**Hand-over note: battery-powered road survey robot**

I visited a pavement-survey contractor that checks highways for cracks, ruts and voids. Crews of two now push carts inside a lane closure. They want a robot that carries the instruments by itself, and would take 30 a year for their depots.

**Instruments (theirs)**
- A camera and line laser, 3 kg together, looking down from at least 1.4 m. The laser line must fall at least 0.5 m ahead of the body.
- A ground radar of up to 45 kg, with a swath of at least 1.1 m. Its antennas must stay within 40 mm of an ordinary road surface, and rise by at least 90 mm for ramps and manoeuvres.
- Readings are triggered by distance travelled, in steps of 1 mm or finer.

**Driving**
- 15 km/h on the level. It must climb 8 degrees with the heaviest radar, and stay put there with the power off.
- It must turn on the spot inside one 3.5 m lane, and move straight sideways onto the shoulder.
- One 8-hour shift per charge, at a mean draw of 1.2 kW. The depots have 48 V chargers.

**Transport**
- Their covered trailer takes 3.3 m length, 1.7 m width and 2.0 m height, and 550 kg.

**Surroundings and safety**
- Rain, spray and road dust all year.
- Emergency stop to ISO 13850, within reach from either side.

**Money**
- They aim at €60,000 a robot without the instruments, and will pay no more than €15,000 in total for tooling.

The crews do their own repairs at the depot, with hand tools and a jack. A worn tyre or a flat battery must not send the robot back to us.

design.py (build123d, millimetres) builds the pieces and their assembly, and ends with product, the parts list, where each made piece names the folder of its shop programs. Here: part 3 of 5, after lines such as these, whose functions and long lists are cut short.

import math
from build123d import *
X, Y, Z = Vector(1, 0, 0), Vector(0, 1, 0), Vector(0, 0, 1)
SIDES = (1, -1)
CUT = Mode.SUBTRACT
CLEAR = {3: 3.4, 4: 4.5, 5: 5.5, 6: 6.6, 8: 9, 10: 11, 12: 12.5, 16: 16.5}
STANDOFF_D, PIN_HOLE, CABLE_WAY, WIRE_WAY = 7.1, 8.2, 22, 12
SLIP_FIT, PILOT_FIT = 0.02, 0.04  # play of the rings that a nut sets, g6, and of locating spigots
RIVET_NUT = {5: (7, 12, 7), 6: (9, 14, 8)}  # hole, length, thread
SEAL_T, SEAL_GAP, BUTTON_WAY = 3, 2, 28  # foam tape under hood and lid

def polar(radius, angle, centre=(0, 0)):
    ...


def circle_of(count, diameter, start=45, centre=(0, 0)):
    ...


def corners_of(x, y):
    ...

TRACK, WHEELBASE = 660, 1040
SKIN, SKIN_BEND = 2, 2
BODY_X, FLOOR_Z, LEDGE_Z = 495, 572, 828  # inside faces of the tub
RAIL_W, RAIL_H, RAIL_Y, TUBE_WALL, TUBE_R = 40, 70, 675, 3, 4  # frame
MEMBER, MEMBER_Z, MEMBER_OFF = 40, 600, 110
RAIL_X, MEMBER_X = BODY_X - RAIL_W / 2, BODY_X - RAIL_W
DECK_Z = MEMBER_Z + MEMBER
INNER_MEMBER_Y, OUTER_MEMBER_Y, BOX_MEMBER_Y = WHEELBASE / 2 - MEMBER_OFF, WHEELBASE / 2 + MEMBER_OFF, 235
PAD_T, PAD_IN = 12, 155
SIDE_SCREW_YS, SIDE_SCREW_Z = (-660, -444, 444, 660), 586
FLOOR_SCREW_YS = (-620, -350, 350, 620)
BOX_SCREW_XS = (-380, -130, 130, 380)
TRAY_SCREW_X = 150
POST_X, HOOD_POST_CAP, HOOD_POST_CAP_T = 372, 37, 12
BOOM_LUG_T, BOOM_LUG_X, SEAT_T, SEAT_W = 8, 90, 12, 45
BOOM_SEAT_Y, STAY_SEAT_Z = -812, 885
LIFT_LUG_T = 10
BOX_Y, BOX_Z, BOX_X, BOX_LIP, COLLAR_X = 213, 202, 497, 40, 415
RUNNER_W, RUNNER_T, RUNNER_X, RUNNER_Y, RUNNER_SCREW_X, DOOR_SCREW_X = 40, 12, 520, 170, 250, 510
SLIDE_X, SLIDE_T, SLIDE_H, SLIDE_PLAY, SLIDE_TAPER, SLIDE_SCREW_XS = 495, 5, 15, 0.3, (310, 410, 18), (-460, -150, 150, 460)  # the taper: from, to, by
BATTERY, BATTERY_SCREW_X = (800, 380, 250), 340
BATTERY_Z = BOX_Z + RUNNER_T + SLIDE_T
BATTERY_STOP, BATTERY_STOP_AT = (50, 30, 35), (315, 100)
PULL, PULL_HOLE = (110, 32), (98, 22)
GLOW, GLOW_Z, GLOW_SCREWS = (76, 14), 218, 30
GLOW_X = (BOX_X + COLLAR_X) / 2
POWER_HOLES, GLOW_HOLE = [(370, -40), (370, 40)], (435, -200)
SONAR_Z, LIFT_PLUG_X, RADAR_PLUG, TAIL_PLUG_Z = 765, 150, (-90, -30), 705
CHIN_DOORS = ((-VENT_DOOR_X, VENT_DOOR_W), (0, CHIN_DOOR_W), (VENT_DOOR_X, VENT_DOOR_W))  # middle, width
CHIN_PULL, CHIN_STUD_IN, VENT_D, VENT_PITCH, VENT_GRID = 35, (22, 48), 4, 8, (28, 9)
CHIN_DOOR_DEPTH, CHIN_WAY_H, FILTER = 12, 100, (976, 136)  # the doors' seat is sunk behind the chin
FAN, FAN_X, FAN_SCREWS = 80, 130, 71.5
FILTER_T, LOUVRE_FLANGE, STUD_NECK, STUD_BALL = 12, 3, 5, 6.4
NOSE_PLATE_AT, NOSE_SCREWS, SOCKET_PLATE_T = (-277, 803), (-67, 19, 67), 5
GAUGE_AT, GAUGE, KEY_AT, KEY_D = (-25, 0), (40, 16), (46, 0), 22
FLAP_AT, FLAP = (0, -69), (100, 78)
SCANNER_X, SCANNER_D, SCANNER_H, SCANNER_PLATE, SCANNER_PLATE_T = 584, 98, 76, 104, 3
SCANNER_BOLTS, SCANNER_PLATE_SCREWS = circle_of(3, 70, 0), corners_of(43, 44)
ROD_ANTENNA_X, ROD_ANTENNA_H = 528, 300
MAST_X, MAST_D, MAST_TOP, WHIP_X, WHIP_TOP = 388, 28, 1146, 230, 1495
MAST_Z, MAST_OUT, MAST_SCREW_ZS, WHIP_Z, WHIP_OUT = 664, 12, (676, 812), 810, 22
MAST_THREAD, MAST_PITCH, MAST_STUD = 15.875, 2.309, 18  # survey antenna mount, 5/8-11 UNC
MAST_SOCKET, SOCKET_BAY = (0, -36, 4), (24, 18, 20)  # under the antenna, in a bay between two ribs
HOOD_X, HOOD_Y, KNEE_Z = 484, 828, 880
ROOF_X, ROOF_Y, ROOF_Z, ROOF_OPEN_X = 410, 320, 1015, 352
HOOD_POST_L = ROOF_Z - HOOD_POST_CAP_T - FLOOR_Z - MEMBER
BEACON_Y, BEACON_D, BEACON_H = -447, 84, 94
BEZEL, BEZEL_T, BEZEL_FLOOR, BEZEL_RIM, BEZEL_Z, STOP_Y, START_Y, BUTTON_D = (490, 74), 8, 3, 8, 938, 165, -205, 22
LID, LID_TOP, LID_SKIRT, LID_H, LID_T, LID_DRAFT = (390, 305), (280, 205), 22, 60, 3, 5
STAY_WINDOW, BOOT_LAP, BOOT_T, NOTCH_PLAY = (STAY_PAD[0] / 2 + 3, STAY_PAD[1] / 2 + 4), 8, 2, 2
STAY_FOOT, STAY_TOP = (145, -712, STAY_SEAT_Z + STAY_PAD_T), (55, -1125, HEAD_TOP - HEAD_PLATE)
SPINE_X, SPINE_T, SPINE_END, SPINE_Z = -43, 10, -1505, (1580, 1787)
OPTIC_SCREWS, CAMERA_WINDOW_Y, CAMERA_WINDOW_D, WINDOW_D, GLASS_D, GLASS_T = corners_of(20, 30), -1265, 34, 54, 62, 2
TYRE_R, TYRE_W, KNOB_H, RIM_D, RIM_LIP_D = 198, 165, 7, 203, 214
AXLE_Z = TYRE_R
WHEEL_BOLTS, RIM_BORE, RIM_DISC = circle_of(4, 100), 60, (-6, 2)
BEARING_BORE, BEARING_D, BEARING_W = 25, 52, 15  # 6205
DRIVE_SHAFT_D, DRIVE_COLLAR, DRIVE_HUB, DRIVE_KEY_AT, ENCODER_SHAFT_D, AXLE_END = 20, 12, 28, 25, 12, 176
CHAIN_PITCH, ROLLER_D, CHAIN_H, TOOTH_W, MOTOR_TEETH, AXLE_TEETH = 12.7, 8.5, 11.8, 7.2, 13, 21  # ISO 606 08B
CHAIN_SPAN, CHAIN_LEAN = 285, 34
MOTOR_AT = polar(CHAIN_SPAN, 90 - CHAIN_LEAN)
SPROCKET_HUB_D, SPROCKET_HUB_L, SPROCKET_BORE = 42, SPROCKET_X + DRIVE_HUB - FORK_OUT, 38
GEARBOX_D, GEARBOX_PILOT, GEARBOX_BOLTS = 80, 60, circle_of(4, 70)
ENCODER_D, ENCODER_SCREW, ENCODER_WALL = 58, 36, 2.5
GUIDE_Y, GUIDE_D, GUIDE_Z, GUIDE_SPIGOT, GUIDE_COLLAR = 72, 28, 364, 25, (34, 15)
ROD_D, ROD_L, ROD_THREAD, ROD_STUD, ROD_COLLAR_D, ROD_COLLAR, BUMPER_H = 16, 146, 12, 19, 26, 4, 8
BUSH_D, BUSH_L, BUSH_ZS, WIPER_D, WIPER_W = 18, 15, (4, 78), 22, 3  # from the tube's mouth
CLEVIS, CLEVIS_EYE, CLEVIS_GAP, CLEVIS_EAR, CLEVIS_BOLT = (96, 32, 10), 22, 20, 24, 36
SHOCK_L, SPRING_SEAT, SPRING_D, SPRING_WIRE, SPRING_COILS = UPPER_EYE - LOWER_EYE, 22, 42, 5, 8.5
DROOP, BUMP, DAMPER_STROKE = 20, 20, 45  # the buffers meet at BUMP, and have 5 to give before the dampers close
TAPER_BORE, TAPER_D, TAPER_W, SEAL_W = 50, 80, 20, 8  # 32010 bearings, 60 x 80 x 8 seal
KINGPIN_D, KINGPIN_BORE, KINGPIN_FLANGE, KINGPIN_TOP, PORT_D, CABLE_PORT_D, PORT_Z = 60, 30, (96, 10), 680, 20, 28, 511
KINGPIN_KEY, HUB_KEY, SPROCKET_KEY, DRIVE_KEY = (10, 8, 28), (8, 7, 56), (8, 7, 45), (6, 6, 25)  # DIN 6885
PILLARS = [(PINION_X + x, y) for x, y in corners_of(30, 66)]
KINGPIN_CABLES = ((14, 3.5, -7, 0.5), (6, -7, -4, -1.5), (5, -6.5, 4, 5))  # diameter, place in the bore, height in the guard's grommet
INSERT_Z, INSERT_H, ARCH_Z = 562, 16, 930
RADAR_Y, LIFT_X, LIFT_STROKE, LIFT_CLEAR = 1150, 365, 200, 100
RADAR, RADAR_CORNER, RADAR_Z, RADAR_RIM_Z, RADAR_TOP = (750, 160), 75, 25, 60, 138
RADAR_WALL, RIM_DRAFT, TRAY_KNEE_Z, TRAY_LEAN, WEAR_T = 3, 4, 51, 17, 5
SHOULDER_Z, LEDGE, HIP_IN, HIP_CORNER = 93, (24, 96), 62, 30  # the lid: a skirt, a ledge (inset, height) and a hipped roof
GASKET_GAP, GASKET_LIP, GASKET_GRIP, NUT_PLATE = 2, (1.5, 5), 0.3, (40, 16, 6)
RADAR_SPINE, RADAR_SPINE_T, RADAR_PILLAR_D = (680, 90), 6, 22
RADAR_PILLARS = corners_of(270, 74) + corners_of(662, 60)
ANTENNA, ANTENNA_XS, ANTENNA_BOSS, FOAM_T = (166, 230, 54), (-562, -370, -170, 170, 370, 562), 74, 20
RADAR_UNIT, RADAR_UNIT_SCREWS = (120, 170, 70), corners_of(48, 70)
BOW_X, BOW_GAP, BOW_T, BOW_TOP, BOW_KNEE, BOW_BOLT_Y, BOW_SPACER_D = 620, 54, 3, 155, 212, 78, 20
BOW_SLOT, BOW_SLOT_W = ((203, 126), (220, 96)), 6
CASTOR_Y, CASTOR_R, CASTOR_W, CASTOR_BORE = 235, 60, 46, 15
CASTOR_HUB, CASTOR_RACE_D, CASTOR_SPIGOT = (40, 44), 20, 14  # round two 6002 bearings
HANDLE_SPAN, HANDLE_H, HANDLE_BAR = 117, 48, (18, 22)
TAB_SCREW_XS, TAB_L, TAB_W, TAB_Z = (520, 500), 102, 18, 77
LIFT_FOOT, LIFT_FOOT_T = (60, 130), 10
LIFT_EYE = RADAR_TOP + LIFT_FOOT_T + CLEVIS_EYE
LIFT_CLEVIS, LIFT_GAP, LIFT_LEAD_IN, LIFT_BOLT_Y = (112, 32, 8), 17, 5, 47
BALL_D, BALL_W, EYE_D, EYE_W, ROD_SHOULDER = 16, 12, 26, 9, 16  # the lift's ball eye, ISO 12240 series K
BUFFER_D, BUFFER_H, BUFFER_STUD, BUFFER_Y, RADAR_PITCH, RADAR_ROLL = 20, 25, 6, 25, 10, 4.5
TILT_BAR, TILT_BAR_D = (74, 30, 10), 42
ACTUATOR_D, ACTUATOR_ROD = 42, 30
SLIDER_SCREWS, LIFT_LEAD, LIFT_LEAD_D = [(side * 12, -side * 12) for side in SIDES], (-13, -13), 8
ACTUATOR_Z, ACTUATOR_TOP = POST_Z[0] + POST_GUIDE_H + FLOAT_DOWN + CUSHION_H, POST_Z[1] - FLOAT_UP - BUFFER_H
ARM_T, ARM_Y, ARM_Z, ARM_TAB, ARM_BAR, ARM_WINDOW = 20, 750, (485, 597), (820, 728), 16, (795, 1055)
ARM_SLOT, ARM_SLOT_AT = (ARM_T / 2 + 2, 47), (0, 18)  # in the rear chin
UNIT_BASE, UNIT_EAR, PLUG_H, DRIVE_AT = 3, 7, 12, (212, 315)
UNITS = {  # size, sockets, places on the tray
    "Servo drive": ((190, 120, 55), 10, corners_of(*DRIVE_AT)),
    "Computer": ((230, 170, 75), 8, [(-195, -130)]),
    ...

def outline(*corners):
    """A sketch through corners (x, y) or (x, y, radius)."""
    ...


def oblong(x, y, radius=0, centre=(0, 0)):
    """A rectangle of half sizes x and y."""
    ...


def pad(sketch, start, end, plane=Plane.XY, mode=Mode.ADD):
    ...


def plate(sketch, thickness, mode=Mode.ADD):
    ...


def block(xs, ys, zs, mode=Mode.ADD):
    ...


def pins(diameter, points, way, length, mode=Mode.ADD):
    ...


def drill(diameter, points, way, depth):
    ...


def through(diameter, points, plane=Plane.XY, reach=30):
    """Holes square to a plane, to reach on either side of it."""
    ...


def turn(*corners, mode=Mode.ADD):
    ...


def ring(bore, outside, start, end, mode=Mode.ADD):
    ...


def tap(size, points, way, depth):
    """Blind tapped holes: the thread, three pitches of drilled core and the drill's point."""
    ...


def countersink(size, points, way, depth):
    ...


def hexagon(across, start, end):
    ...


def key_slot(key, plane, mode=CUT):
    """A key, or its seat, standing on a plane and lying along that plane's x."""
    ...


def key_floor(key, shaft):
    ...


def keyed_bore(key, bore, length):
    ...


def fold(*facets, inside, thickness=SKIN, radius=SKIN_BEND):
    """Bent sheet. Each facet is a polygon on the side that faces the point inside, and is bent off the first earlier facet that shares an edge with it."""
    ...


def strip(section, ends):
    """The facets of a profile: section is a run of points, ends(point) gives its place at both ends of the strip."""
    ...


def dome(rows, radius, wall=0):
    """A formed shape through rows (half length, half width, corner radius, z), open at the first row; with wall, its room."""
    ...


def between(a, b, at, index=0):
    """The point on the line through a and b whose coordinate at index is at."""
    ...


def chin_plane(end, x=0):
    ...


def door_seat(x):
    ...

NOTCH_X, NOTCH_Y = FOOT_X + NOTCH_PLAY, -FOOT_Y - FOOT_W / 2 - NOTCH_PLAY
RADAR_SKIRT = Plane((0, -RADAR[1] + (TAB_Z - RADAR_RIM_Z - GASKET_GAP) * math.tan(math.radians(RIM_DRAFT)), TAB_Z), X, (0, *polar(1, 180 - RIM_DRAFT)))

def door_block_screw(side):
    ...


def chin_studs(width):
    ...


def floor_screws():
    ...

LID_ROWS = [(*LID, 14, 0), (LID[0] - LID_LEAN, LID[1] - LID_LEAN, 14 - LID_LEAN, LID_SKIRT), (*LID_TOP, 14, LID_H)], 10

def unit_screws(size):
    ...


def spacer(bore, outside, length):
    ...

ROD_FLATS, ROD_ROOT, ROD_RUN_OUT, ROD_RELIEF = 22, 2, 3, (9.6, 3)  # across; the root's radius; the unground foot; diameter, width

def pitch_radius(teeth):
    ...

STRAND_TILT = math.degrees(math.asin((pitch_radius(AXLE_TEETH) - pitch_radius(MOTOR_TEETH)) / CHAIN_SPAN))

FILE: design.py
def make_lift_clevis():
    """Its flared ears lead the lift's ball eye in, and leave it room to slide and to lean on the pin, which lies along X"""
    length, width, base = LIFT_CLEVIS
    top, gap = CLEVIS_EYE + CLEVIS_EAR / 2, LIFT_GAP / 2
    with BuildPart() as clevis:
        pad(oblong(width / 2, length / 2, 5), 0, base)
        for side in SIDES:
            block((side * gap, side * width / 2), (-CLEVIS_EAR / 2, CLEVIS_EAR / 2), (base, top))
        chamfer([e for e in clevis.edges().filter_by(Axis.Y).group_by(Axis.Z)[-1] if abs(e.center().X) < gap + 1], LIFT_LEAD_IN)
        through(PIN_HOLE, [(0, CLEVIS_EYE)], Plane.YZ)
        through(6, [(0, side * BUFFER_Y) for side in SIDES])
        through(CLEAR[6], [(0, side * LIFT_BOLT_Y) for side in SIDES])
    return clevis.part


def make_tilt_bar():
    """A slit collar on the lift's rod; its wings meet the clevis's buffers at RADAR_PITCH either way"""
    length, width, high = TILT_BAR
    with BuildPart() as bar:
        with BuildSketch():
            RectangleRounded(width, length, 3)
            Circle(TILT_BAR_D / 2)
            Circle(ACTUATOR_ROD / 2, mode=CUT)
            Rectangle(1.5, length, align=(Align.CENTER, Align.MIN), mode=CUT)
        extrude(amount=high)
        drill(CLEAR[5], [(0, BUFFER_Y, high / 2)], X, width)
        drill(5, [(0, BUFFER_Y, high / 2)], -X, width)
    return bar.part


def make_arm_boot():
    """Closes the rear chin round a lift arm, and is slit to go on"""
    middle = chin_plane(1).offset(BOOT_T / 2)
    front, back = ((y - middle.origin.Y) / middle.y_dir.Y for y in (ARM_Y, ARM_TAB[0]))
    with BuildPart() as boot:
        plate(oblong(*(half + BOOT_LAP for half in ARM_SLOT), 8, ARM_SLOT_AT), BOOT_T)
        block((-ARM_T / 2, ARM_T / 2), (front, back), (-BOOT_T, BOOT_T), CUT)
        block((-0.25, 0.25), (back, 2 * back), (-BOOT_T, BOOT_T), CUT)
    return boot.part


def make_lift_foot():
    with BuildPart() as foot:
        plate(oblong(LIFT_FOOT[0] / 2, LIFT_FOOT[1] / 2, 8), LIFT_FOOT_T)
        through(CLEAR[6], [(0, side * LIFT_BOLT_Y) for side in SIDES])
    return foot.part


# ---- Radar, drawn about its middle
def radar_row(inset, z, corner=None):
    return RADAR[0] - inset, RADAR[1] - inset, corner or RADAR_CORNER - inset, z


RIM_LEAN, SEAM_TOP = math.tan(math.radians(RIM_DRAFT)), RADAR_RIM_Z + GASKET_GAP
RADAR_TRAY_ROWS = [radar_row(0, RADAR_RIM_Z), radar_row((RADAR_RIM_Z - TRAY_KNEE_Z) * RIM_LEAN, TRAY_KNEE_Z), radar_row(TRAY_LEAN, RADAR_Z)], 8
RADAR_LID_ROWS = [radar_row(0, SEAM_TOP), radar_row((SHOULDER_Z - SEAM_TOP) * RIM_LEAN, SHOULDER_Z), radar_row(*LEDGE), radar_row(HIP_IN, RADAR_TOP, HIP_CORNER)], 7
RADAR_FLOOR, RADAR_SPINE_Z = RADAR_Z + RADAR_WALL, RADAR_TOP - RADAR_WALL - RADAR_SPINE_T
LIFT_BOLTS, BOW_BOLTS = corners_of(LIFT_X, LIFT_BOLT_Y), corners_of(BOW_X, BOW_BOLT_Y)


def make_radar_tray():
    with BuildPart() as tray:
        add(dome(*RADAR_TRAY_ROWS))
        add(dome(*RADAR_TRAY_ROWS, RADAR_WALL), mode=CUT)
        through(CLEAR[6], RADAR_PILLARS, Plane.XY.offset(RADAR_Z), 5)
    return tray.part


def make_nut_plate():
    """Bonded inside the lid's skirt for a bow's tab"""
    with BuildPart() as part:
        Box(*NUT_PLATE)
        through(4, [(x - sum(TAB_SCREW_XS) / 2, 0) for x in TAB_SCREW_XS])
    return part.part


def make_radar_lid():
    top = Plane.XY.offset(RADAR_TOP)
    with BuildPart() as lid:
        add(dome(*RADAR_LID_ROWS))
        add(dome(*RADAR_LID_ROWS, RADAR_WALL), mode=CUT)
        through(CLEAR[6], LIFT_BOLTS + BOW_BOLTS, top, 5)
        through(CLEAR[16], [RADAR_PLUG], top, 5)
        through(CLEAR[4], [(side * x, 0) for side in SIDES for x in TAB_SCREW_XS], RADAR_SKIRT, 6)
    return lid.part


def make_radar_gasket():
    """An H section, bonded to the tray. Its lips grip both walls from both sides, so that the seam seals however the trimmed edges stray."""
    (lip, reach), web = GASKET_LIP, GASKET_GAP / 2
    rim = lambda out, z: Plane.XY.offset(z) * oblong(*(size + out - (abs(z) - web) * RIM_LEAN for size in (*RADAR, RADAR_CORNER)))
    with BuildPart() as gasket:
        for out, mode in ((lip - GASKET_GRIP, Mode.ADD), (GASKET_GRIP - RADAR_WALL - lip, CUT)):
            loft([rim(out, z) for z in (-web - reach, 0, web + reach)], ruled=True, mode=mode)
        for side in SIDES:
            with BuildPart(mode=CUT):
                for out, mode in ((-GASKET_GRIP, Mode.ADD), (GASKET_GRIP - RADAR_WALL, CUT)):
                    loft([rim(out, side * z) for z in (web, web + reach)], ruled=True, mode=mode)
    return gasket.part


def make_wear_plate():
    inset = TRAY_LEAN + 6
    with BuildPart() as wear:
        pad(oblong(RADAR[0] - inset, RADAR[1] - inset, RADAR_CORNER - inset), 0, WEAR_T)
        countersink(6, [(*p, 0) for p in RADAR_PILLARS], Z, WEAR_T)
    return wear.part


def make_radar_liner():
    inset = TRAY_LEAN + 12
    with BuildPart() as liner:
        plate(oblong(RADAR[0] - inset, RADAR[1] - inset, RADAR_CORNER - inset), FOAM_T)
        for x in ANTENNA_XS:
            plate(oblong(ANTENNA[0] / 2 + 0.5, ANTENNA[1] / 2 + 0.5, 8, (x, 0)), FOAM_T, CUT)
        through(RADAR_PILLAR_D + 2, RADAR_PILLARS)
    return liner.part


def make_radar_pillar():
    length = RADAR_SPINE_Z - RADAR_FLOOR
    with BuildPart() as pillar:
        turn((0, 0), (RADAR_PILLAR_D / 2, 0, 0.5), (RADAR_PILLAR_D / 2, length, 0.5), (0, length))
        tap(6, [(0, 0, 0)], Z, 18)
        tap(6, [(0, 0, length)], -Z, 18)
    return pillar.part


def make_radar_spine():
    """Ties lifts, bows, pillars and antennas together under the lid"""
    with BuildPart() as spine:
        pad(oblong(*RADAR_SPINE, HIP_CORNER - 5), 0, RADAR_SPINE_T)
        for x, half in ((165, 130), (480, 85)):
            for side in SIDES:
                pad(oblong(half, 48, 15, (side * x, 0)), 0, RADAR_SPINE_T, mode=CUT)
        through(6, LIFT_BOLTS + BOW_BOLTS)
        countersink(6, [(*p, RADAR_SPINE_T) for p in RADAR_PILLARS], -Z, RADAR_SPINE_T)
        countersink(5, [(*p, RADAR_SPINE_T) for p in RADAR_UNIT_SCREWS + [(x, side * ANTENNA_BOSS) for x in ANTENNA_XS for side in SIDES]], -Z, RADAR_SPINE_T)
    return spine.part


BOW_SLOPE = ((BOW_KNEE, BOW_TOP), (BOW_KNEE + 14, BOW_TOP - 24))


def make_bow_cheek():
    half = [(*BOW_SLOPE[0], 9), (*between(*BOW_SLOPE, CASTOR_Y + 32), 20), (CASTOR_Y + 14, CASTOR_R - 26, 18), (CASTOR_Y - 26, CASTOR_R - 14, 18), (RADAR[1] + 26, RADAR_TOP - 14, 15), (RADAR[1] - 5, RADAR_TOP, 20)]
    top, foot = (Vector(p) for p in BOW_SLOT)
    with BuildPart() as cheek:
        plate(outline(*half, *[(-y, z, r) for y, z, r in half[::-1]]), BOW_T)
        through(CLEAR[8], [(end * CASTOR_Y, CASTOR_R) for end in SIDES])
        with BuildSketch() as slots:
            SlotCenterPoint((top + foot) / 2, top, BOW_SLOT_W)
            mirror(about=Plane.YZ)
        plate(slots.sketch, BOW_T, CUT)
    return cheek.part


def make_bow_strap():
    section = [(-y, z) for y, z in BOW_SLOPE[::-1]] + list(BOW_SLOPE)
    with BuildPart() as strap:
        fold(*strip(section, lambda p: [(side * (BOW_GAP / 2 + BOW_T), *p) for side in SIDES]), inside=(0, 0, 0), thickness=BOW_T, radius=5)
        through(CLEAR[6], [(0, end * y) for end in SIDES for y in (BOW_BOLT_Y, HANDLE_SPAN / 2)], Plane.XY.offset(BOW_TOP), 5)
    return strap.part


def make_bow_spacer():
    return spacer(CLEAR[6], BOW_SPACER_D, BOW_TOP - RADAR_TOP)


def make_bow_tab():
    """An angle from the bow's inner cheek to the lid's skirt; the skirt's leg lies on z = 0."""
    section = [(-TAB_L, BOW_T), (-BOW_T, BOW_T), (-BOW_T, 58)]
    with BuildPart() as tab:
        fold(*strip(section, lambda p: [(p[0], side * TAB_W / 2, p[1]) for side in SIDES]), inside=(-30, 0, 30), thickness=BOW_T, radius=BOW_T)
        through(CLEAR[4], [(x - BOW_X + BOW_GAP / 2 + BOW_T, 0) for x in TAB_SCREW_XS], reach=5)
    return tab.part


def make_wheel_sleeve():
    """One from each side; the bolt clamps the bearings' inner rings between their collars"""
    collar, spigot = (BOW_GAP - CASTOR_HUB[1]) / 2, (CASTOR_BORE - PILOT_FIT) / 2
    with BuildPart() as sleeve:
        turn((PIN_HOLE / 2, 0), (CASTOR_RACE_D / 2, 0, 0.5), (CASTOR_RACE_D / 2, collar, 0.5), (spigot, collar), (spigot, collar + CASTOR_SPIGOT, 0.5), (PIN_HOLE / 2, collar + CASTOR_SPIGOT))
    return sleeve.part


# ---- Standard parts
STANDOFF_THREAD = 10


def cap_screw(size, length):
    head = {3: 5.5, 4: 7, 5: 8.5, 6: 10, 8: 13, 10: 16}[size] / 2
    with BuildPart() as screw:
        turn((0, -length), (size / 2, -length, 0.5), (size / 2, 0), (head, 0), (head, size, size / 10), (0, size))
        pad(outline(*circle_of(6, 0.92 * size, 0)), 0.45 * size, size, mode=CUT)
    return screw.part


def button_screw(size, length):
    head, high = {3: 5.7, 4: 7.6, 5: 9.5, 6: 10.5, 8: 14, 10: 17.5, 12: 21}[size] / 2, 0.55 * size
    with BuildPart() as screw:
        turn((0, -length), (size / 2, -length, 0.5), (size / 2, 0), (head, 0), (head, 0.15 * high), (0.8 * head, 0.6 * high), (0.45 * head, high), (0, high))
        pad(outline(*circle_of(6, 0.7 * size, 0)), 0.3 * high, high, mode=CUT)
    return screw.part


def sunk_screw(size, length):
    with BuildPart() as screw:
        turn((0, -length), (size / 2, -length, 0.5), (size / 2, -0.62 * size), (1.12 * size, 0), (0, 0))
        pad(outline(*circle_of(6, 0.7 * size, 0)), -0.4 * size, 0, mode=CUT)
    return screw.part


def tapping_screw(length):
    with BuildPart() as screw:
        turn((0, -length), (0.4, -length), (2.1, 3.4 - length), (2.1, 0), (4, 0), (4, 2), (2.6, 3.5), (0, 3.5))
        for x, y in ((2, 0.5), (0.5, 2)):
            pad(oblong(x, y), 1.6, 3.5, mode=CUT)
    return screw.part


def nut(size, across, high, collar=0):
    with BuildPart() as part:
        hexagon(across, 0, high)
        if collar:
            pins(across - 1, [(0, 0, high)], Z, collar)
        through(size, [(0, 0)])
    return part.part


def washer(bore, outside, high):
    with BuildPart() as part:
        ring(bore, outside, 0, high)
    return part.part


def make_guide_bush():
    bore, outside = ROD_D / 2 + 0.04, BUSH_D / 2 + 0.03
    with BuildPart() as bush:
        turn((bore, 0, 0.2), (outside, 0, 0.4), (outside, BUSH_L, 0.4), (bore, BUSH_L, 0.2))
    return bush.part


def make_wiper():
    lip, outside = ROD_D / 2 - 0.15, WIPER_D / 2 + 0.05
    with BuildPart() as wiper:
        turn((lip, 0), (outside, 0), (outside, WIPER_W, 0.4), (BUSH_D / 2, WIPER_W), (lip, 0.8))
    return wiper.part


def stud_standoff(size, across, length, stud):
    """Hexagon standoff, male at z = 0 and female at the top."""
    with BuildPart() as part:
        hexagon(across, 0, length)
        pins(size, [(0, 0, 0)], -Z, stud)
        drill(size, [(0, 0, length)], -Z, min(12, length - 2))
    return part.part


def blind_standoff(size, length):
    """Its closed head lies flush in the sheet's face, on z = 0."""
    with BuildPart() as part:
        pins(STANDOFF_D + 0.04, [(0, 0, 0)], Z, length)
        drill(size, [(0, 0, length)], -Z, STANDOFF_THREAD)
    return part.part


def make_ball_stud():
    """Its head lies flush in a chin door's face, on z = 0; its ball springs through a rubber socket in the belly"""
    shank, neck, ball, seat = STANDOFF_D / 2 + 0.02, STUD_NECK / 2, STUD_BALL / 2, CHIN_DOOR_DEPTH - 2
    back = CHIN_DOOR_DEPTH + SKIN + 2
    return fitting((0, 0), (shank, 0), (shank, seat), (neck, seat), (neck, back - 0.5), (ball, back + 0.2), (ball, back + 1.5), (1.2, back + 5), (0, back + 5))


def grommet(hole, bore, sheet=SKIN):
    """The sheet lies from z = 0 down."""
    r, lip = hole / 2, hole / 2 + 1.5
    with BuildPart() as part:
        turn((bore / 2, 2, 0.5), (lip, 2, 1), (lip, 0), (r, 0), (r, -sheet), (r + 0.8, -sheet), (r - 0.5, -sheet - 2), (bore / 2, -sheet - 2, 0.5))
    return part.part


def make_bump_stop():
    bore = ROD_D / 2 - 0.25
    with BuildPart() as stop:
        turn((bore, 0, ROD_ROOT), (GUIDE_D / 2, 0, 1), (GUIDE_D / 2, BUMPER_H), (bore, BUMPER_H))
    return stop.part


def rivet_nut(size):
    """Its small head lies flush on z = 0; the fold that setting raises behind the wall is left off"""
    hole, length, thread = RIVET_NUT[size]
    with BuildPart() as part:
        turn((size / 2 + 0.3, 0), (hole / 2, 0), (hole / 2, -length, 0.5), (size / 2, -length), (size / 2, thread - length), (size / 2 + 0.3, thread - length))
    return part.part


def make_flange_nut():
    with BuildPart() as part:
        hexagon(13, 0, 8)
        turn((0, 0), (9, 0), (9, 1.2), (6, 2.6), (0, 2.6))
        through(8, [(0, 0)])
    return part.part


def make_cable_insert():
    """Slit rubber: shuts the kingpin's bore just above the ports and grips its cables"""
    with BuildPart() as insert:
        pins(KINGPIN_BORE + 2, [(0, 0, -INSERT_H / 2)], Z, INSERT_H)
        for d, x, y, _ in KINGPIN_CABLES:
            through(d, [(x, y)])
    return insert.part


def make_cable_tie():
    """Round a mast and the lead behind it"""
    with BuildPart() as tie:
        for grow, mode in ((1, Mode.ADD), (0, CUT)):
            with BuildSketch() as loop:
                Circle(MAST_D / 2 + grow)
                with Locations((0, MAST_D / 2 + 3)):
                    Circle(2 + grow)
                make_hull()
            plate(loop.sketch, 3.6, mode)
    return tie.part

def make_hood_seal():
    """Runs under the hood's skirt and round the boom's foot"""
    half = lambda out: [(HOOD_X + out, HOOD_Y + out), (HOOD_X + out, -HOOD_Y - out), (NOTCH_X + 5 - out, -HOOD_Y - out), (NOTCH_X + 5 - out, 5 - NOTCH_Y - out)]
    with BuildPart() as seal:
        for out, mode in ((6, Mode.ADD), (-4, CUT)):
            pad(outline(*half(out), *[(-x, y) for x, y in half(out)[::-1]]), 0, SEAL_T, mode=mode)
    return seal.part


def make_lid_seal():
    with BuildPart() as seal:
        for out, mode in ((3.5, Mode.ADD), (-2.5, CUT)):
            pad(oblong(LID[0] + out, LID[1] + out, LID_ROWS[0][0][2] + out), 0, SEAL_T, mode=mode)
    return seal.part


def make_bore_plug():
    r = KINGPIN_BORE / 2
    with BuildPart() as plug:
        turn((0, -1.5), (r + 2, -1.5, 0.5), (r + 2, 0), (r + 0.02, 0), (r + 0.02, 10, 0.5), (r - 1.5, 10), (r - 1.5, 0), (0, 0))
    return plug.part


def parallel_key(key):
    with BuildPart() as part:
        key_slot(key, Plane.XY, Mode.ADD)
    return part.part


def ball_ring(inner):
    with BuildPart() as part:
        if inner:
            turn((BEARING_BORE / 2, 0, 0.6), (16.8, 0), (16.8, BEARING_W), (BEARING_BORE / 2, BEARING_W, 0.6))
        else:
            turn((16.9, 0), (BEARING_D / 2, 0, 0.6), (BEARING_D / 2, BEARING_W, 0.6), (16.9, BEARING_W))
            for z in (0, BEARING_W - 0.6):  # the seals lie below the faces
                ring(33, 45, z, z + 0.6, CUT)
    return part.part


def taper_ring(cone):
    """The cone's back stands on z = 0, the cup's back on z = 20."""
    wide, narrow = TAPER_D / 2 - 3, TAPER_D / 2 - 7.5
    with BuildPart() as part:
        if cone:
            turn((TAPER_BORE / 2, 0, 1), (KINGPIN_D / 2 + 3, 0), (wide - 0.05, 4.5), (narrow - 0.05, TAPER_W - 0.5), (TAPER_BORE / 2, TAPER_W - 0.5, 0.5))
        else:
            turn((wide, 4.5), (TAPER_D / 2, 4.5), (TAPER_D / 2, TAPER_W, 1), (narrow, TAPER_W), (narrow, TAPER_W - 0.5))
    return part.part


def make_kingpin_seal():
    with BuildPart() as seal:
        turn((KINGPIN_D / 2, 0), (TAPER_D / 2, 0), (TAPER_D / 2, SEAL_W, 0.5), (TAPER_D / 2 - 2, SEAL_W), (TAPER_D / 2 - 2, 2), (KINGPIN_D / 2 + 3, 2), (KINGPIN_D / 2 + 3, 6), (KINGPIN_D / 2, 6))
    return seal.part


def locknut(size, face, outside, high):
    with BuildPart() as part:
        turn((size / 2, 0), (face / 2, 0), (outside / 2, 3), (outside / 2, high, 0.5), (size / 2, high))
        with PolarLocations(outside / 2, 4):
            Box(5, 6, 30, mode=CUT)
    return part.part


# ---- Drives: the output flange stands on z = 0, the motor below it
def gearbox_case(length, frame):
    pilot = (GEARBOX_PILOT - PILOT_FIT) / 2
    with BuildPart() as case:
        turn((0, 3), (pilot, 3, 0.5), (pilot, 0), (GEARBOX_D / 2, 0, 1), (GEARBOX_D / 2, 30 - length), (0, 30 - length))
        pad(oblong(max(frame, 70) / 2, max(frame, 70) / 2, 7), -length, 30 - length)
        turn((0, 3), (12.55, 3), (12.55, -20), (28.05, -20), (28.05, -50), (15.05, -50), (15.05, -length), (0, -length), mode=CUT)
        drill(6, [(*p, 0) for p in GEARBOX_BOLTS], -Z, 13)
    return case.part


def make_gearbox_output():
    end, shaft = DRIVE_COLLAR + DRIVE_HUB - 1, DRIVE_SHAFT_D / 2 - 0.01
    with BuildPart() as output:
        turn((0, end), (shaft, end, 0.5), (shaft, DRIVE_COLLAR), (12.5, DRIVE_COLLAR), (12.5, -20.1), (28, -20.1), (28, -49.9), (0, -49.9))
        drill(8, [(0, 0, end)], -Z, 19)
        key_slot(DRIVE_KEY, Plane((key_floor(DRIVE_KEY, DRIVE_SHAFT_D), 0, DRIVE_KEY_AT), Z, X), Mode.ADD)
    return output.part


MOTOR_PLUGS = (42, 16)  # power and feedback sockets, from the motor's tail


def motor_case(gearbox, frame, length, brake=False):
    face, tail, half = -gearbox, -gearbox - length, frame / 2
    with BuildPart() as case:
        pad(oblong(half, half, 6), face - 10, face)
        pad(oblong(half, half, 0.3 * frame), tail + 30, face - 10)
        pad(oblong(half - 3, half - 3, 0.3 * frame), tail, tail + 30)
        pins(8.5, [(*p, face - 10) for p in corners_of(half - 7, half - 7)], -Z, 5)
        for z in MOTOR_PLUGS:
            block((half - 4, half + 26), (-9, 9), (tail + z - 9, tail + z + 9))
        if brake:  # its release lever is reached through the open foot of the motor's box
            pins(8, [(4 - half, 0, tail + 16)], -X, 55)
        turn((0, face), (10.05, face), (10.05, face - 14), (0.3 * frame + 0.3, face - 14), (0.3 * frame + 0.3, tail + 44), (6.05, tail + 44), (6.05, tail + 8), (0, tail + 8), mode=CUT)
    return case.part


def rotor(gearbox, frame, length):
    face, tail = -gearbox, -gearbox - length
    with BuildPart() as part:
        turn((0, -50.2), (15, -50.2), (15, face + 0.2), (10, face + 0.2), (10, face - 14.2), (0.3 * frame, face - 14.2), (0.3 * frame, tail + 44.2), (6, tail + 44.2), (6, tail + 8.2), (0, tail + 8.2))
    return part.part


def sprocket(teeth, hub=0):
    """Teeth at the top, a tooth gap and the keyway on +x; without a hub, a plate wheel."""
    pitch = pitch_radius(teeth)
    with BuildPart() as part:
        with BuildSketch() as wheel:
            Circle(pitch + 0.33 * CHAIN_PITCH)
            with PolarLocations(pitch, teeth):
                Circle(ROLLER_D / 2 + 0.05, mode=CUT)
                Polygon((-1.2, -4.1), (6, -7.5), (6, 7.5), (-1.2, 4.1), align=None, mode=CUT)
        pad(wheel.sketch, DRIVE_HUB - TOOTH_W, DRIVE_HUB)
        if hub:
            pins(hub, [(0, 0, 0)], Z, DRIVE_HUB)
            keyed_bore(DRIVE_KEY, DRIVE_SHAFT_D, DRIVE_HUB)
        else:
            through(SPROCKET_BORE, [(0, 0)])
    return part.part


def chain_path(grow=0):
    large, small = pitch_radius(AXLE_TEETH) + grow, pitch_radius(MOTOR_TEETH) + grow
    upper, lower, ahead = 180 - CHAIN_LEAN - STRAND_TILT, STRAND_TILT - CHAIN_LEAN, 90 - CHAIN_LEAN
    with BuildSketch() as loop:
        with BuildLine():
            ThreePointArc(*[polar(large, a) for a in (upper, ahead + 180, lower)])
            ThreePointArc(*[polar(small, a, MOTOR_AT) for a in (lower, ahead, upper)])
            for a in (upper, lower):
                Line(polar(large, a), polar(small, a, MOTOR_AT))
        make_face()
    return loop.sketch


def chain_rollers():
    """Rollers lie in the gaps of both sprockets, and evenly along the two runs."""
    wraps = []
    for teeth, centre, middle, half in ((AXLE_TEETH, (0, 0), 270 - CHAIN_LEAN, 5), (MOTOR_TEETH, MOTOR_AT, 90 - CHAIN_LEAN, 3)):
        wraps.append([polar(pitch_radius(teeth), middle + 360 * k / teeth, centre) for k in range(-half, half + 1)])
    runs = [[(a[0] + (b[0] - a[0]) * k / 23, a[1] + (b[1] - a[1]) * k / 23) for k in range(1, 23)] for a, b in ((wraps[0][-1], wraps[1][0]), (wraps[1][-1], wraps[0][0]))]
    return wraps[0] + runs[0] + wraps[1] + runs[1]


def make_chain():
    inner, outer = TOOTH_W / 2 + 0.3, TOOTH_W / 2 + 3.3
    with BuildPart() as chain:
        plate(chain_path(CHAIN_H / 2), 2 * outer)
        plate(chain_path(-CHAIN_H / 2), 2 * outer, CUT)
        plate(chain_path(CHAIN_H), 2 * inner, CUT)
        pins(ROLLER_D - 0.1, [(*p, -inner) for p in chain_rollers()], Z, 2 * inner)
    return chain.part


# ---- Wheel, along Z
def make_tyre():
    crown, half, seat = TYRE_R - KNOB_H, TYRE_W / 2, RIM_D / 2
    section = lambda wall: outline((seat, wall + 10 - half), (seat + 8, wall + 10 - half), (seat + 30, wall - half, 25), (crown - wall, wall - half, 24 - wall), (crown - wall, half - wall, 24 - wall),
                                   (seat + 30, half - wall, 25), (seat + 8, half - 10 - wall), (seat, half - 10 - wall))
    with BuildPart() as tyre:
        revolve(Plane.XZ * section(0), Axis.Z)
        revolve(Plane.XZ * section(8), Axis.Z, mode=CUT)
        with BuildPart(mode=Mode.PRIVATE) as knob:
            loft([Plane.YZ.offset(crown - 3) * oblong(11, 10), Plane.YZ.offset(TYRE_R - 0.1) * oblong(6, 6)])
        add([Rot(0, 0, 22.5 * (k + row % 2 / 2)) * Pos(0, 0, 24 * (row - 2)) * knob.part for row in range(5) for k in range(16)])
    return tyre.part


def make_rim():
    seat, lip, half = RIM_D / 2, RIM_LIP_D / 2, TYRE_W / 2 - 10
    with BuildPart() as rim:
        turn((RIM_BORE / 2, RIM_DISC[0], 0.5), (seat - 14, RIM_DISC[0]), (seat - 5, 18 - half), (seat - 5, -half - 6, 2), (lip, -half - 6, 2), (lip, -half), (seat, -half), (seat, 20 - half), (seat - 9, -10), (seat - 9, 10),
             (seat, half - 20), (seat, half), (lip, half), (lip, half + 6, 2), (seat - 5, half + 6, 2), (seat - 5, half - 18), (seat - 14, RIM_DISC[1]), (RIM_BORE / 2, RIM_DISC[1]))
        for k in range(8):
            spoke = Plane.XZ.rotated((0, 0, 22.5 + 45 * k))
            pad(outline((66, 0), (66, -12), (seat - 7, -45), (seat - 11, 0), (seat - 7, 45), (66, 12)), -4, 4, spoke)
        through(CLEAR[10], WHEEL_BOLTS)
        through(20, circle_of(8, 150, 0), reach=8)
    return rim.part


DAMPER_GLAND, PISTON_H = 75, 8  # from the upper eye


def make_damper_body():
    """Its eye is the origin and lies along X; the damper points down."""
    end, floor = -DAMPER_GLAND - 3, DAMPER_STROKE + PISTON_H - DAMPER_GLAND
    with BuildPart() as body:
        pins(20, [(0.1 - CLEVIS_GAP / 2, 0, 0)], X, CLEVIS_GAP - 0.2)
        turn((0, -6), (8, -6), (8, -16), (SPRING_D / 2, 4 - SPRING_SEAT), (SPRING_D / 2, -SPRING_SEAT), (12, -SPRING_SEAT), (12, end), (5.05, end), (5.05, -DAMPER_GLAND), (9, -DAMPER_GLAND), (9, floor), (0, floor))
        through(8.1, [(0, 0)], Plane.YZ)
    return body.part


def make_damper_rod():
    piston = SHOCK_L - DAMPER_GLAND + DROOP
    with BuildPart() as rod:
        pins(20, [(0.1 - CLEVIS_GAP / 2, 0, 0)], X, CLEVIS_GAP - 0.2)
        turn((0, 6), (8, 6), (8, 16), (SPRING_D / 2, SPRING_SEAT - 4), (SPRING_D / 2, SPRING_SEAT), (5, SPRING_SEAT), (5, piston), (8.95, piston), (8.95, piston + PISTON_H), (0, piston + PISTON_H))
        through(8.1, [(0, 0)], Plane.YZ)
    return rod.part


def make_coil_spring():
    fitted = SHOCK_L - 2 * SPRING_SEAT
    with BuildPart() as spring:
        with BuildLine():
            path = Helix(fitted / SPRING_COILS, fitted, (SPRING_D - SPRING_WIRE) / 2)
        with BuildSketch(Plane(path @ 0, z_dir=path % 0)):
            Circle(SPRING_WIRE / 2)
        sweep(is_frenet=True)
        for z in (-10, fitted):
            block((-30, 30), (-30, 30), (z, z + 10), CUT)
    return spring.part


def make_encoder():
    with BuildPart() as case:
        ring(20.1, ENCODER_D, 0, 40)
        pad(oblong(7, ENCODER_SCREW + 6, 3), 0, 2)
        through(20.1, [(0, 0)])
        ring(20.1, 26, 8, 14, CUT)
        through(CLEAR[4], [(0, side * ENCODER_SCREW) for side in SIDES])
    return case.part


def make_encoder_hub():
    with BuildPart() as hub:
        ring(ENCODER_SHAFT_D, 20, 0, 36)
        ring(ENCODER_SHAFT_D, 25.8, 8.1, 13.9)
    return hub.part


def make_actuator_case():
    top = ACTUATOR_TOP - ACTUATOR_Z
    with BuildPart() as case:
        pins(ACTUATOR_D, [(0, 0, 0)], Z, top)
        turn((0, 0), (ACTUATOR_ROD / 2 + 0.05, 0), (ACTUATOR_ROD / 2 + 0.05, 20), (18, 20), (18, 20 + 20 + LIFT_STROKE), (0, 20 + 20 + LIFT_STROKE), mode=CUT)
        drill(6, [(0, 0, top)], -Z, BUFFER_STUD + 3)
        drill(4, [(*p, top) for p in SLIDER_SCREWS], -Z, 12)
    return case.part


def make_actuator_rod():
    nut_z = ACTUATOR_Z + 20 - LIFT_EYE
    with BuildPart() as rod:
        pins(EYE_D, [(-EYE_W / 2, 0, 0)], X, EYE_W)
        block((-EYE_W / 2, EYE_W / 2), (-EYE_D / 2 + 2, EYE_D / 2 - 2), (0, ROD_SHOULDER))
        turn((0, ROD_SHOULDER), (ACTUATOR_ROD / 2, ROD_SHOULDER, 0.5), (ACTUATOR_ROD / 2, nut_z), (17.95, nut_z), (17.95, nut_z + 20), (0, nut_z + 20))
        Sphere(BALL_D / 2 + 0.03, rotation=(0, 90, 0), mode=CUT)
    return rod.part


def make_lift_ball():
    with BuildPart() as ball:
        Sphere(BALL_D / 2)
        Box(BALL_D, BALL_D, BALL_W, mode=Mode.INTERSECT)
        through(8.1, [(0, 0)])
    return ball.part


def make_buffer():
    return fitting((0, -BUFFER_STUD), (3, -BUFFER_STUD, 0.5), (3, 0), (BUFFER_D / 2, 0), (BUFFER_D / 2, BUFFER_H), (0, BUFFER_H))


def make_castor():
    half, bore, (r, hub) = CASTOR_W / 2, CASTOR_RACE_D / 2 + 0.05, (size / 2 for size in CASTOR_HUB)
    with BuildPart() as wheel:
        revolve(Plane.XZ * outline((bore, -hub), (r, -hub), (r, -10), (40, -10), (43, -half), (CASTOR_R, -half, 14), (CASTOR_R, half, 14), (43, half), (40, 10), (r, 10), (r, hub), (bore, hub)), Axis.Z)
        for side in SIDES:
            ring(2 * CASTOR_R - 4, 2 * CASTOR_R + 2, side * 3, side * 5, CUT)
            ring(CASTOR_RACE_D, 26.1, side * (hub - 7.05), side * (hub - 1.95), CUT)
    return wheel.part


def make_castor_race():
    """The inner rings and balls of the wheel's two bearings, and the tube between them."""
    hub = CASTOR_HUB[1] / 2
    with BuildPart() as race:
        ring(CASTOR_BORE, CASTOR_RACE_D, -hub, hub)
        for side in SIDES:
            ring(CASTOR_BORE, 26, side * (hub - 7), side * (hub - 2))
    return race.part


def make_handle():
    bar, width = HANDLE_BAR
    outer, inner = (HANDLE_SPAN + bar) / 2, (HANDLE_SPAN - bar) / 2
    with BuildPart() as handle:
        pad(outline((outer, 0), (outer, HANDLE_H, 22), (-outer, HANDLE_H, 22), (-outer, 0), (-inner, 0), (-inner, HANDLE_H - 14, 8), (inner, HANDLE_H - 14, 8), (inner, 0)), -width / 2, width / 2, Plane.YZ)
        fillet([e for e in handle.edges() if abs(e.center().X) > width / 2 - 1 and e.center().Z > 1], 4)
        drill(6, [(0, end * HANDLE_SPAN / 2, 0) for end in SIDES], Z, 14)
    return handle.part


# ---- Sensors and fittings; each stands on its panel at z = 0
def fitting(*corners):
    with BuildPart() as part:
        turn(*corners)
    return part.part


def make_scanner():
    """Hangs under its plate."""
    r = SCANNER_D / 2
    with BuildPart() as scanner:
        turn((0, 14), (8, 14), (8, 0), (r, 0, 1), (r, -16), (0, -16))
        drill(4, [(*p, 0) for p in SCANNER_BOLTS], -Z, 8)
    return scanner.part


def make_scanner_window():
    return fitting((0, -16), (SCANNER_D / 2 - 1, -16), (SCANNER_D / 2 - 1, -63), (0, -63))


def make_scanner_cap():
    return fitting((0, -63), (SCANNER_D / 2, -63), (SCANNER_D / 2, -SCANNER_H, 3), (0, -SCANNER_H))


def make_rod_antenna():
    return fitting((0, -14), (8, -14), (8, 0), (11, 0), (11, 4), (7, 4), (7, 20), (9, 20), (9, 40), (10, 40), (10, ROD_ANTENNA_H, 2), (0, ROD_ANTENNA_H))


def make_whip():
    top = WHIP_TOP - WHIP_Z
    return fitting((0, -20), (5, -20), (5, 0), (11, 0), (11, 30), (6, 60), (6, 180), (2.5, 185), (2.5, 330), (4.5, 335), (4.5, 380), (2, 385), (2, top), (0, top))


def make_satellite_antenna():
    half, back, high = SOCKET_BAY
    with BuildPart() as antenna:
        revolve(Plane.XZ * outline((MAST_THREAD / 2, 0), (25, 0), (48, 20), (76, 22, 2), (74, 31, 8), (40, 50, 70), (0, 54), (0, MAST_STUD + 2), (MAST_THREAD / 2, MAST_STUD + 2)), Axis.Z)
        block((-half, half), (-2 * MAST_D, -back), (0, high), CUT)
        pins(12, [MAST_SOCKET], Z, high)
    return antenna.part


def make_beacon_base():
    return fitting((0, -16), (8, -16), (8, 0), (BEACON_D / 2 + 2, 0), (BEACON_D / 2 + 2, 42, 3), (0, 42))


def make_beacon_lens():
    return fitting((0, 42), (BEACON_D / 2 - 3, 42), (BEACON_D / 2 - 4, BEACON_H, 5), (0, BEACON_H))


def make_sonar():
    return fitting((0, -20), (8, -20), (8, 0), (9.5, 0), (9.5, 1.5, 0.5), (0, 1.5))


def make_home_sensor():
    return fitting((0, -19), (6, -19), (6, 26), (4, 26), (4, 36), (0, 36))


def make_connector():
    return fitting((0, -16), (8, -16), (8, 0), (12, 0), (12, 4), (10, 4), (10, 34, 1), (6, 34), (6, 44), (0, 44))


def make_button(head, high):
    return fitting((0, -48), (10, -48), (10, -18), (BUTTON_D / 2, -18), (BUTTON_D / 2, 0), (15, 0), (15, high / 3), (head / 2, high / 3 + 1), (head / 2, high, 2), (0, high))


def lamp_base(size, screws):
    with BuildPart() as base:
        pad(oblong(size[0] / 2, size[1] / 2, size[1] / 2 - 1), 0, 4)
        through(CLEAR[4], [(side * screws, 0) for side in SIDES])
    return base.part


def lamp_lens(size, screws, high):
    with BuildPart() as lens:
        pad(oblong(screws - 8, size[1] / 2 - 2, 4), 4, high)
        fillet(lens.edges().group_by(Axis.Z)[-1], 3.5)
    return lens.part


def make_pull():
    """Recessed handle; two sprung tabs catch behind the sheet."""
    x, y = PULL_HOLE[0] / 2 - 0.15, PULL_HOLE[1] / 2 - 0.15
    with BuildPart() as pull:
        pad(oblong(PULL[0] / 2, PULL[1] / 2, 3), 0, 2)
        pad(oblong(x, y, 2), -16, 0)
        for side in SIDES:
            pad(outline((side * y, -SKIN), (side * (y + 0.7), -SKIN), (side * y, -9)), -20, 20, Plane.YZ)
        pad(oblong(x - 1.5, y - 1.5, 2), -14.5, 2, mode=CUT)
    return pull.part


def make_gauge():
    with BuildPart() as gauge:
        pad(oblong(GAUGE[0] / 2, GAUGE[1] / 2, 2), 0, SOCKET_PLATE_T + SKIN + 0.5)
        pad(oblong(32, 9), -4.5, 0)
        pad(oblong(22, 9), -20, 0)
        through(CLEAR[3], [(side * 27, 0) for side in SIDES])
    return gauge.part


def make_key_switch():
    with BuildPart() as switch:
        pad(oblong(14, 13, 2), 0, 3)
        turn((0, -40), (10, -40), (10, -18), (KEY_D / 2, -18), (KEY_D / 2, 0), (7, 3), (7, 6), (0, 6))
        pad(oblong(0.8, 4), 2, 6, mode=CUT)
    return switch.part


def make_charge_socket():
    """With its sprung flap shut."""
    with BuildPart() as socket:
        pad(oblong(FLAP[0] / 2, FLAP[1] / 2, 2), 0, SOCKET_PLATE_T + SKIN)
        pad(oblong(67, 42, 4), -7.5, 0)
        pad(oblong(36, 20, 4), -40, 0)
        through(CLEAR[4], corners_of(60, 28))
    return socket.part


def make_fan():
    with BuildPart() as fan:
        pad(oblong(FAN / 2, FAN / 2, 4), 0, 25)
        through(FAN - 4, [(0, 0)])
        pins(30, [(0, 0, 0)], Z, 23)
        with PolarLocations(0, 4):
            Box(FAN - 2, 3, 3, align=(Align.CENTER, Align.CENTER, Align.MIN))
        with Locations((0, 0, 13)):
            with PolarLocations(25, 7):
                Box(23, 18, 1.2, rotation=(40, 0, 0))
        through(4, corners_of(FAN_SCREWS / 2, FAN_SCREWS / 2))
    return fan.part


def make_fan_louvre():
    """Its slats shed spray, and a filter mat lies behind them"""
    half, screws = FAN / 2 + 3, corners_of(FAN_SCREWS / 2, FAN_SCREWS / 2)
    with BuildPart() as louvre:
        pad(oblong(half, half, 5), 0, 10)
        for y in range(-28, 40, 8):
            pad(outline((y, 0), (y - 5, 0), (y - 12, 10), (y - 7, 10)), -30, 30, Plane.YZ, CUT)
        through(CLEAR[4], screws)
        drill(9, [(*p, LOUVRE_FLANGE) for p in screws], Z, 10)
    return louvre.part


def optic(high, lens):
    """Camera or laser: x across the head, its mounting face on the spine, its lens pointing down."""
    wall = SPINE_X + SPINE_T / 2
    with BuildPart() as part:
        pad(oblong(-wall, 32, 5), -45, high)
        turn((0, -45), (lens / 2, -45), (lens / 2, -95, 2), (lens / 2 - 4, -95), (lens / 2 - 4, -91), (0, -91))
        drill(5, [(wall, y, z) for y, z in OPTIC_SCREWS], X, 9)
    return part.part


def unit_plugs(size, count):
    """One row, or two if there are more than ten."""
    rows = (-11, 11) if count > 10 else (0,)
    columns = math.ceil(count / len(rows))
    return [((k - (columns - 1) / 2) * min(26, (size[0] - 18) / max(columns - 1, 1)), y) for y in rows for k in range(columns)][:count]


def electric_unit(name):
    """A cased unit on a foot plate, with fins if it is large and a row of plugged sockets on top."""
    (length, width, high), count, _ = UNITS[name]
    with BuildPart() as unit:
        pad(oblong(length / 2 + 2 * UNIT_EAR, width / 2, 3), 0, UNIT_BASE)
        pad(oblong(length / 2, width / 2, 4), UNIT_BASE, high)
        for y in range(22, int(width / 2) - 6, 9):
            for side in SIDES:
                block((-length / 2, length / 2), (side * y, side * (y + 5)), (high - 10, high), CUT)
        for x, y in unit_plugs((length, width), count):
            pad(oblong(8, 10, 2, (x, y)), high, high + PLUG_H)
        through(CLEAR[4], unit_screws((length, width)))
    return unit.part


BATTERY_POSTS = [(BATTERY[0] / 2 - 30, y) for _, y in POWER_HOLES]


def make_battery():
    (length, width, high), (stop_x, stop_y) = BATTERY, BATTERY_STOP_AT
    with BuildPart() as battery:
        pad(oblong(length / 2, width / 2, 8), 0, high)
        for side in SIDES:
            pad(outline((0, 60), (0, -60), (30, -60, 10), (30, 60, 10)), 150, 164, Plane.XY.rotated((0, 0, 90 - side * 90)).shift_origin((side * length / 2, 0, 0)))
            block((side * length / 2, side * (length / 2 + 18)), (-48, 48), (150, 164), CUT)
        pins(28, [(*p, high) for p in BATTERY_POSTS], Z, 22)
        block((stop_x - BATTERY_STOP[0] / 2, length), (stop_y - BATTERY_STOP[1] / 2 - 3, stop_y + BATTERY_STOP[1] / 2 + 3), (0, BOX_Z + BATTERY_STOP[2] - BATTERY_Z + 3), CUT)
        drill(8, [(*p, 0) for p in corners_of(BATTERY_SCREW_X, RUNNER_Y)], Z, 16)
    return battery.part


def make_radar_antenna():
    length, width, high = ANTENNA
    top = RADAR_SPINE_Z - RADAR_FLOOR
    with BuildPart() as antenna:
        pad(oblong(length / 2, width / 2, 8), 0, high)
        pins(18, [(0, side * ANTENNA_BOSS, high) for side in SIDES], Z, top - high)
        pins(12, [(0, -ANTENNA_BOSS + 26, high)], Z, 8)
        drill(5, [(0, side * ANTENNA_BOSS, top) for side in SIDES], -Z, 12)
    return antenna.part


def make_radar_unit():
    """Hangs under the spine."""
    length, width, high = RADAR_UNIT
    with BuildPart() as unit:
        pad(oblong(length / 2, width / 2, 5), -high, 0)
        drill(5, [(*p, 0) for p in RADAR_UNIT_SCREWS], -Z, 12)
    return unit.part


# ---- Where each copy stands, what it moves with, and the order of assembly
PLACES, BODIES, JOINS, ORDER = {}, {"chassis": []}, [], []
JOINTS, STOPS, LOOPS, COUPLES, DRIVES, SPRINGS, WHEELS, CABLES = [], [], [], [], [], [], [], []


def site(origin, z=Z, x=None):
    return (Plane(Vector(origin), z_dir=z) if x is None else Plane(Vector(origin), Vector(x), Vector(z))).location


def upright(x, y=0, z=0):
    """For a plate that is drawn in y and z."""
    return site((x, y, z), X, Y)


def half_turn(side):
    return Rot(0, 0, 90 - 90 * side)


def on(plane, *spots):
    return [plane.from_local_coords(spot) for spot in spots]


def copy(piece, place, body="chassis"):
    PLACES.setdefault(piece, []).append(place.location if isinstance(place, Plane) else place)
    name = f"{piece}-{len(PLACES[piece])}"
    BODIES.setdefault(body, []).append(name)
    return name


def put(steps, names, way=None, travel=0):
    steps.append({"put": names, **({"from": [round(v, 5) for v in Vector(way).normalized()], "travel": travel} if way else {})})
    return names


def fit(steps, piece, place, way=None, travel=100, body="chassis"):
    return put(steps, [copy(piece, place, body)], way, travel)[0]


def fasten(steps, piece, points, way, body="chassis", travel=90):
    """Screws, nuts and washers whose own z points the way they come from."""
    return put(steps, [copy(piece, site(p, way), body) for p in points], way, travel)


def mount(steps, name, group, way, travel):
    steps.append({"group": name, "steps": group})
    put(steps, ["@" + name], way, travel)


def join(how, first, *others):
    JOINS.extend([first, other, how] for other in others)


def panel_fitting(steps, piece, plane, wall, nut="Thin nut M16", body="chassis"):
    name = fit(steps, piece, plane, plane.z_dir, 80, body)
    fasten(steps, nut, [plane.offset(-wall).origin], -plane.z_dir, body, 40)
    return name


def lamp(steps, kind, plane, screws):
    put(steps, [copy(kind + " base", plane), copy(kind + " lens", plane)], plane.z_dir, 40)
    fasten(steps, "Tapping screw", on(plane, *[(side * screws, 0, 4) for side in SIDES]), plane.z_dir)


def line_holes(steps, piece, sheet, points, way, body="chassis"):
    """Grommets, pushed in from the way they face."""
    names = fasten(steps, piece, points, way, body, 20)
    for name in names:
        join("snap", name, sheet)
    return names


def moved(place, plane):
    return Plane(place * plane.location)


def hinge(name, parent, child, at, axis, **more):
    JOINTS.append({"name": name, "type": "hinge", "on": parent, "moves": child, "at": at, "axis": axis, **more})


class Corner:
    """One of the four wheel stations: x runs outboard and y toward the middle of the robot."""

    def __init__(self, name, side, end):
        self.name, self.side, self.end = name, side, end
        self.out, self.back = X * side, Y * -end
        self.hand = "Left" if side != end else "Right"
        self.crown, self.carrier, self.wheel, self.pinion, self.sprocket = (f"{name} {body}" for body in ("crown", "carrier", "wheel", "pinion", "sprocket"))

    def at(self, x, y, z):
        return Vector(self.side * TRACK / 2, self.end * WHEELBASE / 2, z) + self.out * x + self.back * y

    def beside(self, x, spot=(0, 0)):
        return self.at(x, spot[0], AXLE_Z + spot[1])

    def toward(self, angle):
        u, v = polar(1, angle)
        return self.back * u + Z * v

    def flat(self, z):
        return site(self.at(0, 0, z), self.out.cross(self.back), self.out)

    def level(self, z):
        return Plane(self.at(0, 0, z), self.out, Z)

    def plate(self, x):
        return site(self.beside(x), self.back.cross(Z), self.back)


CORNERS = [Corner("front left", 1, -1), Corner("front right", -1, -1), Corner("rear left", 1, 1), Corner("rear right", -1, 1)]


def build_frame():
    rails = [copy("Side rail", site((side * RAIL_X, 0, FLOOR_Z + RAIL_H / 2), -side * Y, side * X)) for side in SIDES]
    put(ORDER, rails[:1])
    across = lambda piece, y, z, up: fit(ORDER, piece, site((0, y, z + MEMBER / 2), up * X, Y), Z, 150)
    members = {(kind, end): across(piece, end * y, z, up) for end in SIDES for kind, piece, y, z, up in (
        ("outer", "Cross member", OUTER_MEMBER_Y, MEMBER_Z, 1), ("inner", "Tray member", INNER_MEMBER_Y, MEMBER_Z, 1), ("box", "Battery member", BOX_MEMBER_Y, FLOOR_Z, -1))}
    put(ORDER, rails[1:], -X, 100)
    for rail in rails:
        join("weld", rail, *members.values())
    for c in CORNERS:
        join("weld", fit(ORDER, "Steering pad", c.flat(MEMBER_Z - PAD_T / 2), -Z), members["outer", c.end], members["inner", c.end], rails[c.side < 0])
        level = lambda z: Pos(c.side * POST_X, c.end * BOX_MEMBER_Y, z)
        post = fit(ORDER, "Hood post", level(FLOOR_Z + MEMBER + HOOD_POST_L / 2), Z)
        join("weld", post, members["box", c.end], fit(ORDER, "Hood post cap", level(ROOF_Z - HOOD_POST_CAP_T / 2), Z))
    lugs = [fit(ORDER, "Boom lug", upright(side * BOOM_LUG_X), Z, 300) for side in SIDES]
    join("weld", members["outer", -1], *lugs)
    join("weld", fit(ORDER, "Boom seat", Pos(0, BOOM_SEAT_Y, LEDGE_Z - SEAT_T / 2), Z), *lugs)
    join("weld", fit(ORDER, "Stay seat", Pos(0, STAY_FOOT[1], STAY_SEAT_Z - SEAT_T / 2), Z), *lugs)
    join("weld", members["outer", 1], *[fit(ORDER, "Lift lug", upright(side * (LIFT_X + (ARM_T + LIFT_LUG_T) / 2)), Z, 200) for side in SIDES])
    set_nuts = lambda tube, size, points, way: join("crimp", tube, *fasten(ORDER, f"Rivet nut M{size}", points, way, travel=30))
    for side, rail in zip(SIDES, rails):
        set_nuts(rail, 5, [(side * BODY_X, y, SIDE_SCREW_Z) for y in SIDE_SCREW_YS], side * X)
        set_nuts(rail, 6, [(side * BODY_X, *door_block_screw(end)) for end in SIDES], side * X)
        set_nuts(rail, 5, [(side * RAIL_X, y, FLOOR_Z) for y in FLOOR_SCREW_YS], -Z)
    for end in SIDES:
        set_nuts(members["inner", end], 5, [(side * TRAY_SCREW_X, end * INNER_MEMBER_Y, DECK_Z) for side in SIDES], Z)
        set_nuts(members["box", end], 6, [(x, end * BOX_MEMBER_Y, FLOOR_Z) for x in BOX_SCREW_XS], -Z)


def fit_pillars(c):
    c.pillars = fasten(ORDER, "Pillar", on(c.level(MEMBER_Z), *PILLARS), Z)
    for foot in on(c.level(MEMBER_Z - PAD_T), *PILLARS):
        end_screw(ORDER, foot, -Z)


def build_belly():
    steps = []
    belly = fit(steps, "Belly", Pos())
    line_holes(steps, "Cable grommet", belly, [(*p, FLOOR_Z) for p in POWER_HOLES], Z)
    line_holes(steps, "Wire grommet", belly, [(side * GLOW_HOLE[0], GLOW_HOLE[1], FLOOR_Z) for side in SIDES], Z)
    line_holes(steps, "Housing grommet", belly, [c.at(0, 0, FLOOR_Z) for c in CORNERS], Z)
    out = door_seat(0).z_dir
    seats = [line_holes(steps, "Stud socket", belly, on(door_seat(x), *chin_studs(width)), out) for x, width in CHIN_DOORS]
    fit(steps, "Vent filter", door_seat(0).offset(CHIN_DOOR_DEPTH - SKIN - FILTER_T / 2), out, 40)
    for (x, width), sockets in zip(CHIN_DOORS, seats):
        door, face = [], door_seat(x).offset(CHIN_DOOR_DEPTH)
        sheet = fit(door, "Vent door" if x else "Chin door", face)
        studs = put(door, [copy("Ball stud", site(p, -out)) for p in on(face, *chin_studs(width))], out, 30)
        join("press", sheet, *studs)
        join("snap", fit(door, "Pull", face.location * Pos(0, CHIN_PULL), out, 40), sheet)
        mount(steps, f"chin door {x}", door, out, 60)
        for pair in zip(studs, sockets):  # the door comes off by its pull
            join("snap", *pair)
    for side in SIDES:
        seat = chin_plane(1, side * FAN_X)
        fit(steps, "Fan", site(seat.offset(-SKIN).origin, -seat.z_dir, X), -seat.z_dir)
        fit(steps, "Fan louvre", seat, seat.z_dir)
        fasten(steps, "Button screw M4x12", on(seat.offset(LOUVRE_FLANGE), *corners_of(FAN_SCREWS / 2, FAN_SCREWS / 2)), seat.z_dir)
    mount(ORDER, "belly", steps, -Z, 300)
    fasten(ORDER, "Button screw M5x16", [(side * RAIL_X, y, FLOOR_Z - SKIN) for side in SIDES for y in FLOOR_SCREW_YS], -Z)
    return belly


def build_battery_box():
    steps, floor = [], BOX_Z - SKIN
    box = fit(steps, "Battery box", Pos())
    join("weld", box, *[fit(steps, "Box collar", Pos(side * GLOW_X, 0, 0), side * X) for side in SIDES])
    for end in SIDES:
        fit(steps, "Runner", Pos(0, end * RUNNER_Y, BOX_Z + RUNNER_T / 2), Z, 400)
        fit(steps, "Battery guide", Pos(0, end * RUNNER_Y, BOX_Z + RUNNER_T) * half_turn(end), Z, 400)
    fit(steps, "Battery stop", Pos(*BATTERY_STOP_AT, BOX_Z + BATTERY_STOP[2] / 2), Z, 400)
    fasten(steps, "Button screw M6x12", [(*p, floor) for p in floor_screws()], -Z)
    fasten(steps, "Sunk screw M5x16", [(x, end * RUNNER_Y, BATTERY_Z) for x in SLIDE_SCREW_XS for end in SIDES], Z)
    for side in SIDES:
        lamp(steps, "Ground lamp", Plane((side * GLOW_X, -BOX_Y - 2 * SKIN, GLOW_Z), X, -Y), GLOW_SCREWS)
    mount(ORDER, "battery box", steps, -Z, 100)
    fasten(ORDER, "Cap screw M6x20", [(x, end * BOX_MEMBER_Y, FLOOR_Z - 2 * SKIN) for x in BOX_SCREW_XS for end in SIDES], -Z)
